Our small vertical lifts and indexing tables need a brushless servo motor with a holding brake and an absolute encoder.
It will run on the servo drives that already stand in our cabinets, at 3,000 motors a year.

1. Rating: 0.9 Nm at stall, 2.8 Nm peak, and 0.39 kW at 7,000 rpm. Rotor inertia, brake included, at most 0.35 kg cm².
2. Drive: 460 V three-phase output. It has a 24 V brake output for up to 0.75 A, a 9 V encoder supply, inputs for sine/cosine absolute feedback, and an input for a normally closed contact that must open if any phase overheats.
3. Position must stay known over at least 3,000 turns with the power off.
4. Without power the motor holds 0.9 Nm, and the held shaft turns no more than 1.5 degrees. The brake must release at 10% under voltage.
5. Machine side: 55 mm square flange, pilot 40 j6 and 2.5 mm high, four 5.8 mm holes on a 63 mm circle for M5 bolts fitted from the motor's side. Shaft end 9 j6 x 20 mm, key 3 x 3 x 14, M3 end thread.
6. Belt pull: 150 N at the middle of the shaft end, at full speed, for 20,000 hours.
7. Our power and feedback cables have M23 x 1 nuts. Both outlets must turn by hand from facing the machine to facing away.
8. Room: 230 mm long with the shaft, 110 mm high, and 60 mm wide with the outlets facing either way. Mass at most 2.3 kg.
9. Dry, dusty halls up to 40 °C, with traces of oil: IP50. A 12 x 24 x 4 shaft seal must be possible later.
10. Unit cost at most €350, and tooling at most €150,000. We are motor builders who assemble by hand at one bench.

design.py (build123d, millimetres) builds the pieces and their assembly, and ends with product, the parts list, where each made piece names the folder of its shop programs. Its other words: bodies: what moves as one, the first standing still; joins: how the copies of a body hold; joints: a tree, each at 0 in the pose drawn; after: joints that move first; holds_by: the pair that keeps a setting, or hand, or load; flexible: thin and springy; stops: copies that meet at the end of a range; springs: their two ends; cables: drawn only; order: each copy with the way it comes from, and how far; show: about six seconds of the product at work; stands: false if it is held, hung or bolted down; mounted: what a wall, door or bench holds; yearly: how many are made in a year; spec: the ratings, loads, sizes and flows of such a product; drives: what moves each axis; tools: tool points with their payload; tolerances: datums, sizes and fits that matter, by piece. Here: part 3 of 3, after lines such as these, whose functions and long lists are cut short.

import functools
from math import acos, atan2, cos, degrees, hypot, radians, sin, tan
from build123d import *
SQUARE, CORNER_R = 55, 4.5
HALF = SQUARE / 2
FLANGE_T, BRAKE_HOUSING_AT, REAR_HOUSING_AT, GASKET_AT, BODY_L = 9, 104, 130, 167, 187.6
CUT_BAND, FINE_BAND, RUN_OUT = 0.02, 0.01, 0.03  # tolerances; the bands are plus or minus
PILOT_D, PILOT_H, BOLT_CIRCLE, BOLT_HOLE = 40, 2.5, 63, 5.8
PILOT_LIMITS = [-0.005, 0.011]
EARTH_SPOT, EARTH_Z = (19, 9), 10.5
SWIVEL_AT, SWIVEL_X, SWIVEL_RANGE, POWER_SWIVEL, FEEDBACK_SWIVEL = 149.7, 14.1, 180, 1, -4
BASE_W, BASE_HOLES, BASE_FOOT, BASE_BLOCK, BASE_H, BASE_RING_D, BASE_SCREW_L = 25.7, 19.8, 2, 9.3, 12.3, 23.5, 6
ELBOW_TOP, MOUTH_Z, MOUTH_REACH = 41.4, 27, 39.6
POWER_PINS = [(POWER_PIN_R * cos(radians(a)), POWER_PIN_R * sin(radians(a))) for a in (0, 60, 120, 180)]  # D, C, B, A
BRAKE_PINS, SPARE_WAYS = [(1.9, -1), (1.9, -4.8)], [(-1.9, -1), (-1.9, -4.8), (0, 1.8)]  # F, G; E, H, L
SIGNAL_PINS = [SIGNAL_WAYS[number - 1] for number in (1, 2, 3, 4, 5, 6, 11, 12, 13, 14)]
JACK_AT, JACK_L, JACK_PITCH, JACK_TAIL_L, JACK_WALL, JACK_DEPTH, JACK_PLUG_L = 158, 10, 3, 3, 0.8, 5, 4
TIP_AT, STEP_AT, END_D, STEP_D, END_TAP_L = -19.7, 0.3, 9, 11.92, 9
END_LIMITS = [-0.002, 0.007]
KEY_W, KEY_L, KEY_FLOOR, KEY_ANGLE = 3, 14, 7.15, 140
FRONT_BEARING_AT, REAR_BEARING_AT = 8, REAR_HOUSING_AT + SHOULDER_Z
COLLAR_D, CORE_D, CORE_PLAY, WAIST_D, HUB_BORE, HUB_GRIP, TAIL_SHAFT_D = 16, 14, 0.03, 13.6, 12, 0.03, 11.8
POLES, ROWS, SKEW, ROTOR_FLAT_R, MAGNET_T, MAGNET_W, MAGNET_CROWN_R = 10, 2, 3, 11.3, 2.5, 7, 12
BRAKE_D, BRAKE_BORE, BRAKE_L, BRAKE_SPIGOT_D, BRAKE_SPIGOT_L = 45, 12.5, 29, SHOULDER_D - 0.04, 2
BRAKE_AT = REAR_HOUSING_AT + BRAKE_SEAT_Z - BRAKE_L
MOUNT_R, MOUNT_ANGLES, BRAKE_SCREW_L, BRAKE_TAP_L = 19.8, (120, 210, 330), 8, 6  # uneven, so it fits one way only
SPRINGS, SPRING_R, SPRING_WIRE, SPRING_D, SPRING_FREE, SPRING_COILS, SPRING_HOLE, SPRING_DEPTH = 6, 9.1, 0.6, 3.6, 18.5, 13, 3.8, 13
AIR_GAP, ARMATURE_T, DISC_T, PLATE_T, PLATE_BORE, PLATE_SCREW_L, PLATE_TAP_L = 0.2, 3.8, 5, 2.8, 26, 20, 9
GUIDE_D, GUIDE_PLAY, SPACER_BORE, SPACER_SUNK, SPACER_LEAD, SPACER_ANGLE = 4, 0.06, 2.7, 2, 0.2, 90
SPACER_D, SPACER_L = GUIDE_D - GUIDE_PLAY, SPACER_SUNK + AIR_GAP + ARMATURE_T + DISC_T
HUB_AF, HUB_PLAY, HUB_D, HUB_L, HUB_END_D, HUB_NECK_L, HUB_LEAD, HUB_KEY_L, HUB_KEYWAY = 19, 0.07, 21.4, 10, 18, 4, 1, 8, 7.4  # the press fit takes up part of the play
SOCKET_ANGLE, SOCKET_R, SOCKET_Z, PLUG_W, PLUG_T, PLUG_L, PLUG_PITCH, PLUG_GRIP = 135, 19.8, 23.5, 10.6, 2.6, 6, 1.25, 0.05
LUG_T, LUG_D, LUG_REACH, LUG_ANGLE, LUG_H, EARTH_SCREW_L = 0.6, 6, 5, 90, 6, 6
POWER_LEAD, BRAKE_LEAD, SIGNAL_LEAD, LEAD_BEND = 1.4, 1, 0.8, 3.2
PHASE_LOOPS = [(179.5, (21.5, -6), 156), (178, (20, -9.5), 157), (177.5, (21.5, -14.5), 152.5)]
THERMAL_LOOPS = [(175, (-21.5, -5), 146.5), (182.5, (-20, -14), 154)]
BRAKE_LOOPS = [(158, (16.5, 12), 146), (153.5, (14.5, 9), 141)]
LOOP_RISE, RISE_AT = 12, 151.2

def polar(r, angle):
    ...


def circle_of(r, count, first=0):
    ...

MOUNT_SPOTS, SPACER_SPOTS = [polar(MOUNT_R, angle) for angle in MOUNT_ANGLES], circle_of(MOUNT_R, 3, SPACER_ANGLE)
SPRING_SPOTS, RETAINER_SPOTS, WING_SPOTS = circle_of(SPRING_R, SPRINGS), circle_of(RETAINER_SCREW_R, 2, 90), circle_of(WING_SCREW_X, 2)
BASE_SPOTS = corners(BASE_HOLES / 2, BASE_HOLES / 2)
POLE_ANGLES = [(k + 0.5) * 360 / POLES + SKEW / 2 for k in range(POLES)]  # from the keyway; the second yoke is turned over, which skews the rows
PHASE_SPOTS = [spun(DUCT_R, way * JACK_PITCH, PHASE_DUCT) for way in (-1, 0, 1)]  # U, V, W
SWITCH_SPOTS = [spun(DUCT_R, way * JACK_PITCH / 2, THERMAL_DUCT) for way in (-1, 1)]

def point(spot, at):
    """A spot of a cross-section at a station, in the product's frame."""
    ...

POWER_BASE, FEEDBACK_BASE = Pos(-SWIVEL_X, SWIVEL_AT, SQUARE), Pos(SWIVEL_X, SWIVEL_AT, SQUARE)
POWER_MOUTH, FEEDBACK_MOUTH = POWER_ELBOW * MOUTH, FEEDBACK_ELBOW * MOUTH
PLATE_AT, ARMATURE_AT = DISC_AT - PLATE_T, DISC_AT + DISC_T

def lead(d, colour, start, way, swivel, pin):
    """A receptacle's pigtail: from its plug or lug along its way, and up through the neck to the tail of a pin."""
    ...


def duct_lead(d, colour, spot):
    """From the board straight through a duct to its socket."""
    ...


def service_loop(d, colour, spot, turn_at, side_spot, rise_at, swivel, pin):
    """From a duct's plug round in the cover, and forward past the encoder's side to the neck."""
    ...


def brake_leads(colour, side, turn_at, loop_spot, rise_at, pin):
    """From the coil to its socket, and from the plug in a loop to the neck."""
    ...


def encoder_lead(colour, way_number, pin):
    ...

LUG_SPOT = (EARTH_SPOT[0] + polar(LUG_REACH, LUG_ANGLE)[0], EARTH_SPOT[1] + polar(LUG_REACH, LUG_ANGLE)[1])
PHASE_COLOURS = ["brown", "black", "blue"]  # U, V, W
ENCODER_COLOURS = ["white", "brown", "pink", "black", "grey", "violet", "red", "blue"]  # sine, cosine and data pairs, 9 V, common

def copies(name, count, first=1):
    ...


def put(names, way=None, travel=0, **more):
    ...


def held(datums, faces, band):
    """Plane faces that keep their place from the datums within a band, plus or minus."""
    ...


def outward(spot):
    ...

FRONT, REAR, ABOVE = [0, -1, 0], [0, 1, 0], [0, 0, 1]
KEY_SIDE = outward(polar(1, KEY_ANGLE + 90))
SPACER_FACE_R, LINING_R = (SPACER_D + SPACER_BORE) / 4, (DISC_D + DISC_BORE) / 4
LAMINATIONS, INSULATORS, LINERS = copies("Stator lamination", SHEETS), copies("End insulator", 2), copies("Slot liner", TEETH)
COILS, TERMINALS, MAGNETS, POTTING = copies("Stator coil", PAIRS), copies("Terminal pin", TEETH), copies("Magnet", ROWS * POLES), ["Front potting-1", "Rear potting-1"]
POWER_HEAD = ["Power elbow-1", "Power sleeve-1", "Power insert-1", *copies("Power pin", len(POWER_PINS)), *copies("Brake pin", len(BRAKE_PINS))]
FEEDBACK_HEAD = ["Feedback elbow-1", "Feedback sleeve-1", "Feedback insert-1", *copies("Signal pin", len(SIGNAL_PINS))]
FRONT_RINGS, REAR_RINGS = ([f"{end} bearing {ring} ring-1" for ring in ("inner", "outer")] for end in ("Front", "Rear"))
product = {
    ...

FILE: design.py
    "bodies": {
        "frame": ["Stator housing-1"],
        # The friction disc turns with the hub but floats along its hexagon
        "rotor": ["Shaft-1", "Shaft key-1", "Rotor key-1", *copies("Rotor yoke", ROWS), *MAGNETS, *copies("End ring", 2), "Magnet band-1", FRONT_RINGS[0], REAR_RINGS[0],
                  "Circlip-1", "Hub key-1", "Brake hub-1", "Disc carrier-1", "Friction disc-1", "Encoder shaft-1", "Encoder screw-1"],
        "armature": ["Armature-1"],
        "power elbow": [*POWER_HEAD, "Sleeve ring-1"],
        "feedback elbow": [*FEEDBACK_HEAD, "Sleeve ring-2"],
    },
    "joins": [
        *[[a, b, "glue"] for a, b in zip(LAMINATIONS, LAMINATIONS[1:])],  # bonding varnish
        *[[sheet, "Stator housing-1", "press"] for sheet in LAMINATIONS],  # shrunk in, wet with retaining compound
        *[[wire, former, "linked"] for wire in COILS for former in INSULATORS],
        *[[pin, INSULATORS[1], "glue"] for pin in TERMINALS],  # a press fit would split the brittle wall
        *[[pin, piece, "solder"] for k, pin in enumerate(TERMINALS) for piece in (COILS[k // 2], "Connection board-1")],
        *[[piece, resin, "glue"] for piece in LINERS + ["Stator housing-1"] for resin in POTTING],
        *[[piece, resin, "glue"] for piece, resin in zip(INSULATORS, POTTING)],
        *[[piece, "Rear potting-1", "glue"] for piece in ("Thermal switch-1", "Connection board-1", *copies("Lead duct", 2))],
        ["Phase socket-1", "Lead duct-1", "glue"], ["Thermal socket-1", "Lead duct-2", "glue"], ["Brake socket-1", "Brake body-1", "glue"],
        *[[piece, "Shaft-1", "press"] for piece in (FRONT_RINGS[0], REAR_RINGS[0], "Brake hub-1", "Shaft key-1", "Rotor key-1", "Hub key-1")],
        *[[piece, "Shaft-1", "glue"] for piece in copies("Rotor yoke", ROWS) + copies("End ring", 2)],  # retaining compound
        *[[name, f"Rotor yoke-{k // POLES + 1}", "glue"] for k, name in enumerate(MAGNETS)],
        *[["Magnet band-1", piece, "glue"] for piece in copies("End ring", 2)],
        ["Dowel-1", "Stator housing-1", "press"], ["Dowel-2", "Stator housing-1", "press"], ["Dowel-3", "Brake housing-1", "press"],
        ["Brake coil-1", "Brake body-1", "glue"],
        ["Friction disc-1", "Disc carrier-1", "overmould"],
        # A latch holds each plug too
        ["Encoder plug-1", "Encoder body-1", "press"], *[[f"{name} plug-1", f"{name} socket-1", "press"] for name in ("Phase", "Thermal", "Brake")],
    ],
    "joints": [
        {"name": "shaft", "type": "hinge", "on": "frame", "moves": "rotor", "at": [0, FRONT_BEARING_AT, HALF], "axis": REAR, "after": {"brake": AIR_GAP}},
        # The springs' 120 N hold 1.5 N m on the lining's two faces at its friction of 0.4, and still 0.9 N m at 0.24. Hub and guides leave 0.75 degrees of play.
        # At 130 C and 21.6 V the coil pulls 250 N across the new gap, and lifts the armature until that has worn to 0.38.
        {"name": "brake", "type": "slide", "on": "frame", "moves": "armature", "at": [0, ARMATURE_AT, HALF], "axis": REAR, "range": [0, AIR_GAP]},
        {"name": "power swivel", "type": "hinge", "on": "frame", "moves": "power elbow", "at": list(POWER_BASE.position), "axis": ABOVE,
         "range": [-SWIVEL_RANGE, 0], "holds_by": ["Power base-1", "Power elbow-1"]},
        {"name": "feedback swivel", "type": "hinge", "on": "frame", "moves": "feedback elbow", "at": list(FEEDBACK_BASE.position), "axis": ABOVE,
         "range": [0, SWIVEL_RANGE], "holds_by": ["Feedback base-1", "Feedback elbow-1"]},
    ],
    "stops": [{"joint": "brake", "at": 0, "between": ["Armature-1", "Friction disc-1"]}, {"joint": "brake", "at": AIR_GAP, "between": ["Armature-1", "Brake body-1"]}],
    "springs": [{"copy": name, "from": ["armature", list(point(spot, BRAKE_AT - AIR_GAP))], "to": ["frame", list(point(spot, BRAKE_AT + SPRING_DEPTH))]}
                for name, spot in zip(copies("Brake spring", SPRINGS), SPRING_SPOTS)],
    "drives": [
        # Twelve teeth and ten poles, 272 turns and 6.7 ohms a phase. With hot magnets 2 A crest give 0.93 N m and 7 A give 3.0; 7000 rpm generate 315 V.
        # U, V, W in this order turn the shaft clockwise as seen from its end (IEC 60034-8), the way in which the encoder counts up.
        {"joint": "shaft", "by": ["Stator coil-1", "Magnet-1"], "rated": 0.9, "peak": 2.8, "speed": 7000 * 6, "brake": True},
    ],
    "tools": [{"on": "Shaft-1", "at": [0, (TIP_AT + STEP_AT) / 2, HALF], "payload_kg": 15}],
    # Supply rails, all from the servo drive in its cabinet, which also holds the fuses, the current limit and the stop circuit:
    #   phases    460 V PWM, 2 A crest at stall, 7 A peak: power pins A, B, C -> 0.5 mm2 -> phase plug -> duct -> connection board -> coils in star
    #   earth     power pin D -> 0.5 mm2 -> lug under its own screw in the rear housing; spigots and screw seats stay bare, and bond the rest
    #   brake     24 V DC, 0.5 A, from the drive's brake output: power pins F, G -> 0.25 mm2 -> brake plug -> coil; off, the springs hold
    #   encoder   9 V DC, 60 mA: feedback pins 11, 12; sine 1, 2, cosine 3, 4, data 5, 6 -> 0.14 mm2 -> keyed plug
    #   cut-out   the drive's thermal input: feedback pins 13, 14 -> 0.14 mm2 -> thermal plug -> duct -> a switch on each phase; the drive's I2t limit covers peaks too short for them
    "cables": [
        *[duct_lead(POWER_LEAD, colour, spot) for colour, spot in zip(PHASE_COLOURS, PHASE_SPOTS)],
        *[service_loop(POWER_LEAD, colour, spot, *loop, "power elbow", pin) for colour, spot, loop, pin in zip(PHASE_COLOURS, PHASE_SPOTS, PHASE_LOOPS, POWER_PINS[::-1])],
        lead(POWER_LEAD, "green and yellow", point(LUG_SPOT, REAR_HOUSING_AT + EARTH_Z + LUG_H), [point(LUG_SPOT, RISE_AT)], "power elbow", POWER_PINS[0]),
        *brake_leads("red", JACK_PITCH / 2, *BRAKE_LOOPS[0], BRAKE_PINS[0]),
        *brake_leads("white", -JACK_PITCH / 2, *BRAKE_LOOPS[1], BRAKE_PINS[1]),
        *[duct_lead(SIGNAL_LEAD, "yellow", spot) for spot in SWITCH_SPOTS],
        *[service_loop(SIGNAL_LEAD, "yellow", spot, *loop, "feedback elbow", pin) for spot, loop, pin in zip(SWITCH_SPOTS, THERMAL_LOOPS, SIGNAL_PINS[-2:])],
        *[encoder_lead(colour, way, pin) for way, (pin, colour) in enumerate(sorted(zip(SIGNAL_PINS, ENCODER_COLOURS), reverse=True))],
    ],
    "order": [
        put("Stator housing-1"),
        {"group": "stator", "steps": [
            {"group": "core", "steps": [put(LAMINATIONS[0]), *[put(sheet, REAR, 5) for sheet in LAMINATIONS[1:]]]},
            put("@core"),
            put(INSULATORS[0], FRONT, 5),
            put(INSULATORS[1], REAR, 5),
            put(LINERS, REAR, 65),
            put(TERMINALS, REAR, 8),
            put(COILS, in_place="wound"),
            put("Thermal switch-1", REAR, 12),
            put("Connection board-1", REAR, 10),
            *[step for k, name in enumerate(("Phase", "Thermal"), 1) for step in (
                {"group": f"duct {k}", "steps": [put(f"Lead duct-{k}"), put(f"{name} socket-1", REAR, 8)]},
                put(f"@duct {k}", REAR, 10))]]},
        put("@stator", REAR, 95),
        put("Front potting-1", in_place="poured"),
        put("Rear potting-1", in_place="poured"),
        put("Dowel-1", FRONT, 8),
        put("Dowel-2", REAR, 8),
        {"group": "flange", "steps": [put("Flange-1"), put("Body seal-1", REAR, 10), put("Wave spring-1", REAR, 15)]},
        put("@flange", FRONT, 15),
        put(copies("Flange screw", 4), FRONT, 20),
        {"group": "brake housing", "steps": [put("Brake housing-1"), put("Body seal-2", FRONT, 6), put("Dowel-3", REAR, 8)]},
        put("@brake housing", REAR, 75),
        put(copies("Corner screw", 4), REAR, 70),
        {"group": "rear end", "steps": [
            put("Rear housing-1"),
            put("Body seal-3", FRONT, 6),
            put(REAR_RINGS, REAR, 35),
            put("Bearing retainer-1", REAR, 25),
            put(copies("Retainer screw", 2), REAR, 35),
            {"group": "brake magnet", "steps": [put("Brake body-1"), put("Brake coil-1", FRONT, 28), put("Brake socket-1", REAR, 8)]},
            put("@brake magnet", FRONT, 20),
            put(copies("Brake screw", 3), REAR, 45),
            put(copies("Brake spring", SPRINGS), FRONT, 18),
            put(copies("Brake spacer", 3), FRONT, 10),
            put("Armature-1", FRONT, 15),
            {"group": "disc", "steps": [put("Disc carrier-1"), put("Friction disc-1", FRONT, 5)]},  # the lining is pressed round the carrier in its mould
            put("@disc", FRONT, 10),
            put("Brake plate-1", FRONT, 10),
            {"group": "rotor", "steps": [
                put("Shaft-1"),
                put("End ring-1", REAR, 135),
                put("Rotor key-1", KEY_SIDE, 8),
                *[put(name, REAR, 130) for name in copies("Rotor yoke", ROWS)],
                put("End ring-2", REAR, 80),
                *[put(MAGNETS[row * POLES + k], outward(polar(1, KEY_ANGLE + 90 + way * angle)), 8) for row, way in enumerate((1, -1)) for k, angle in enumerate(POLE_ANGLES)],
                put("Magnet band-1", in_place="wound"),
                put("Hub key-1", KEY_SIDE, 8),
                put("Brake hub-1", REAR, 65),
                put(FRONT_RINGS, FRONT, 40)]},
            # The bearing leads the shaft while the hub enters the disc, which still lies loose and in view; only then do the plate's screws load the springs.
            put("@rotor", FRONT, 65),
            put("Circlip-1", REAR, 25),
            put(copies("Plate screw", 3), FRONT, 25)]},
        # The ducts enter their notches first, in view; a guide rod in the shaft's end thread keeps the magnets off the bore.
        put("@rear end", REAR, 195),
        put(copies("Rear housing screw", 4), REAR, 45),
        put(copies("Connector seal", 2), ABOVE, 10),
        # Each receptacle comes whole with its plugged pigtails. Its screws are laid in from the side, and the elbow is swung to bare each for the key.
        {"group": "power receptacle", "steps": [put(["Power base-1", *POWER_HEAD]), put("Sleeve ring-1", list(POWER_MOUTH.z_axis.direction * -1), 18)]},
        put("@power receptacle", ABOVE, 10),
        {"group": "feedback receptacle", "steps": [put(["Feedback base-1", *FEEDBACK_HEAD]), put("Sleeve ring-2", list(FEEDBACK_MOUTH.z_axis.direction * -1), 18)]},
        put("@feedback receptacle", ABOVE, 45),
        *[put(name, path=[[0, 0, BASE_SCREW_L + 0.1], [0, 40 if y > 0 else -40, 0]]) for name, (x, y) in zip(copies("Connector screw", 8), 2 * BASE_SPOTS)],
        put("Earth lug-1", REAR, 30),
        put("Earth washer-1", REAR, 30),
        put("Earth screw-1", REAR, 35),
        put("Brake plug-1", REAR, 35),
        {"group": "encoder", "steps": [put(["Encoder body-1", "Encoder shaft-1"]), put("Torque support-1", FRONT, 20), put("Support screw-1", ABOVE, 8), put("Support screw-2", [0, 0, -1], 8)]},
        put("@encoder", REAR, 30),
        put("Encoder screw-1", REAR, 45),
        put(copies("Wing screw", 2), REAR, 45),
        put("Encoder plug-1", path=[[0, -PLUG_L / 2 - 0.3, 0], [0, 0, 20]]),
        put(["Phase plug-1", "Thermal plug-1"], REAR, 20),
        put("Cover gasket-1", REAR, 20),
        put("Cover-1", REAR, 20),
        put(copies("Cover screw", 4), REAR, 28),
        put("Shaft key-1", KEY_SIDE, 8),
    ],
    "show": [
        {"move": {"brake": AIR_GAP}, "seconds": 0.3},
        {"move": {"shaft": 1080}, "seconds": 1.8},
        {"move": {"shaft": 990}, "seconds": 0.4},
        {"move": {"shaft": 900}, "seconds": 0.4},
        {"move": {"shaft": 0}, "seconds": 1.4},
        {"move": {"brake": 0}, "seconds": 0.3},
        {"move": {"power swivel": -SWIVEL_RANGE, "feedback swivel": SWIVEL_RANGE}, "seconds": 1},
        {"move": {"power swivel": 0, "feedback swivel": 0}, "seconds": 1},
    ],

    "tolerances": {
        # The machine's faces: pilot 40 j6 and shaft end 9 j6
        "Flange": {"features": [{"at": [PILOT_D / 2, 0, -PILOT_H / 2], "size": PILOT_LIMITS, "position": RUN_OUT}]},
        "Shaft": {"features": [{"at": [0, -END_D / 2, TIP_AT / 2], "size": END_LIMITS, "position": RUN_OUT}]},
        # The brake's air gap is the spacer's length, less its seat, the armature and the disc.
        "Brake spacer": held([[SPACER_FACE_R, 0, 0]], [[SPACER_FACE_R, 0, SPACER_L]], CUT_BAND),
        "Brake body": held([[MOUNT_R, 0, 0], [BRAKE_SPIGOT_D / 2, 0, BRAKE_L + BRAKE_SPIGOT_L / 2]], [[x + SPACER_FACE_R, y, SPACER_SUNK] for x, y in SPACER_SPOTS], CUT_BAND),
        "Armature": held([[MOUNT_R, 0, 0]], [[MOUNT_R, 0, ARMATURE_T]], FINE_BAND),
        "Friction disc": held([[LINING_R, 0, 0]], [[LINING_R, 0, DISC_T]], CUT_BAND),
        # The disc floats on these flats.
        "Brake hub": held([[-(HUB_BORE + HUB_END_D) / 4, 0, 0], [0, 0, HUB_L / 2]], [[x, y, (HUB_NECK_L + HUB_L) / 2] for x, y in circle_of((HUB_AF - HUB_PLAY) / 2, 6, 30)], FINE_BAND),
    },
    "stands": False,
    "mounted": ["Flange-1"],
    "spec": {
        "size": [SQUARE, BODY_L - TIP_AT, SQUARE + ELBOW_TOP],
        "grams": 1900,
        "mates": [["Flange-1", f"PCD {BOLT_CIRCLE}"]],
        "volts": 460, "watts": 390, "ip": 50,
        "loads": [{"on": "Shaft-1", "newtons": 150, "way": [0, 0, -1], "at": [0, (TIP_AT + STEP_AT) / 2, HALF]}, {"joint": "shaft", "newton_metres": 2.8}],
    },
}
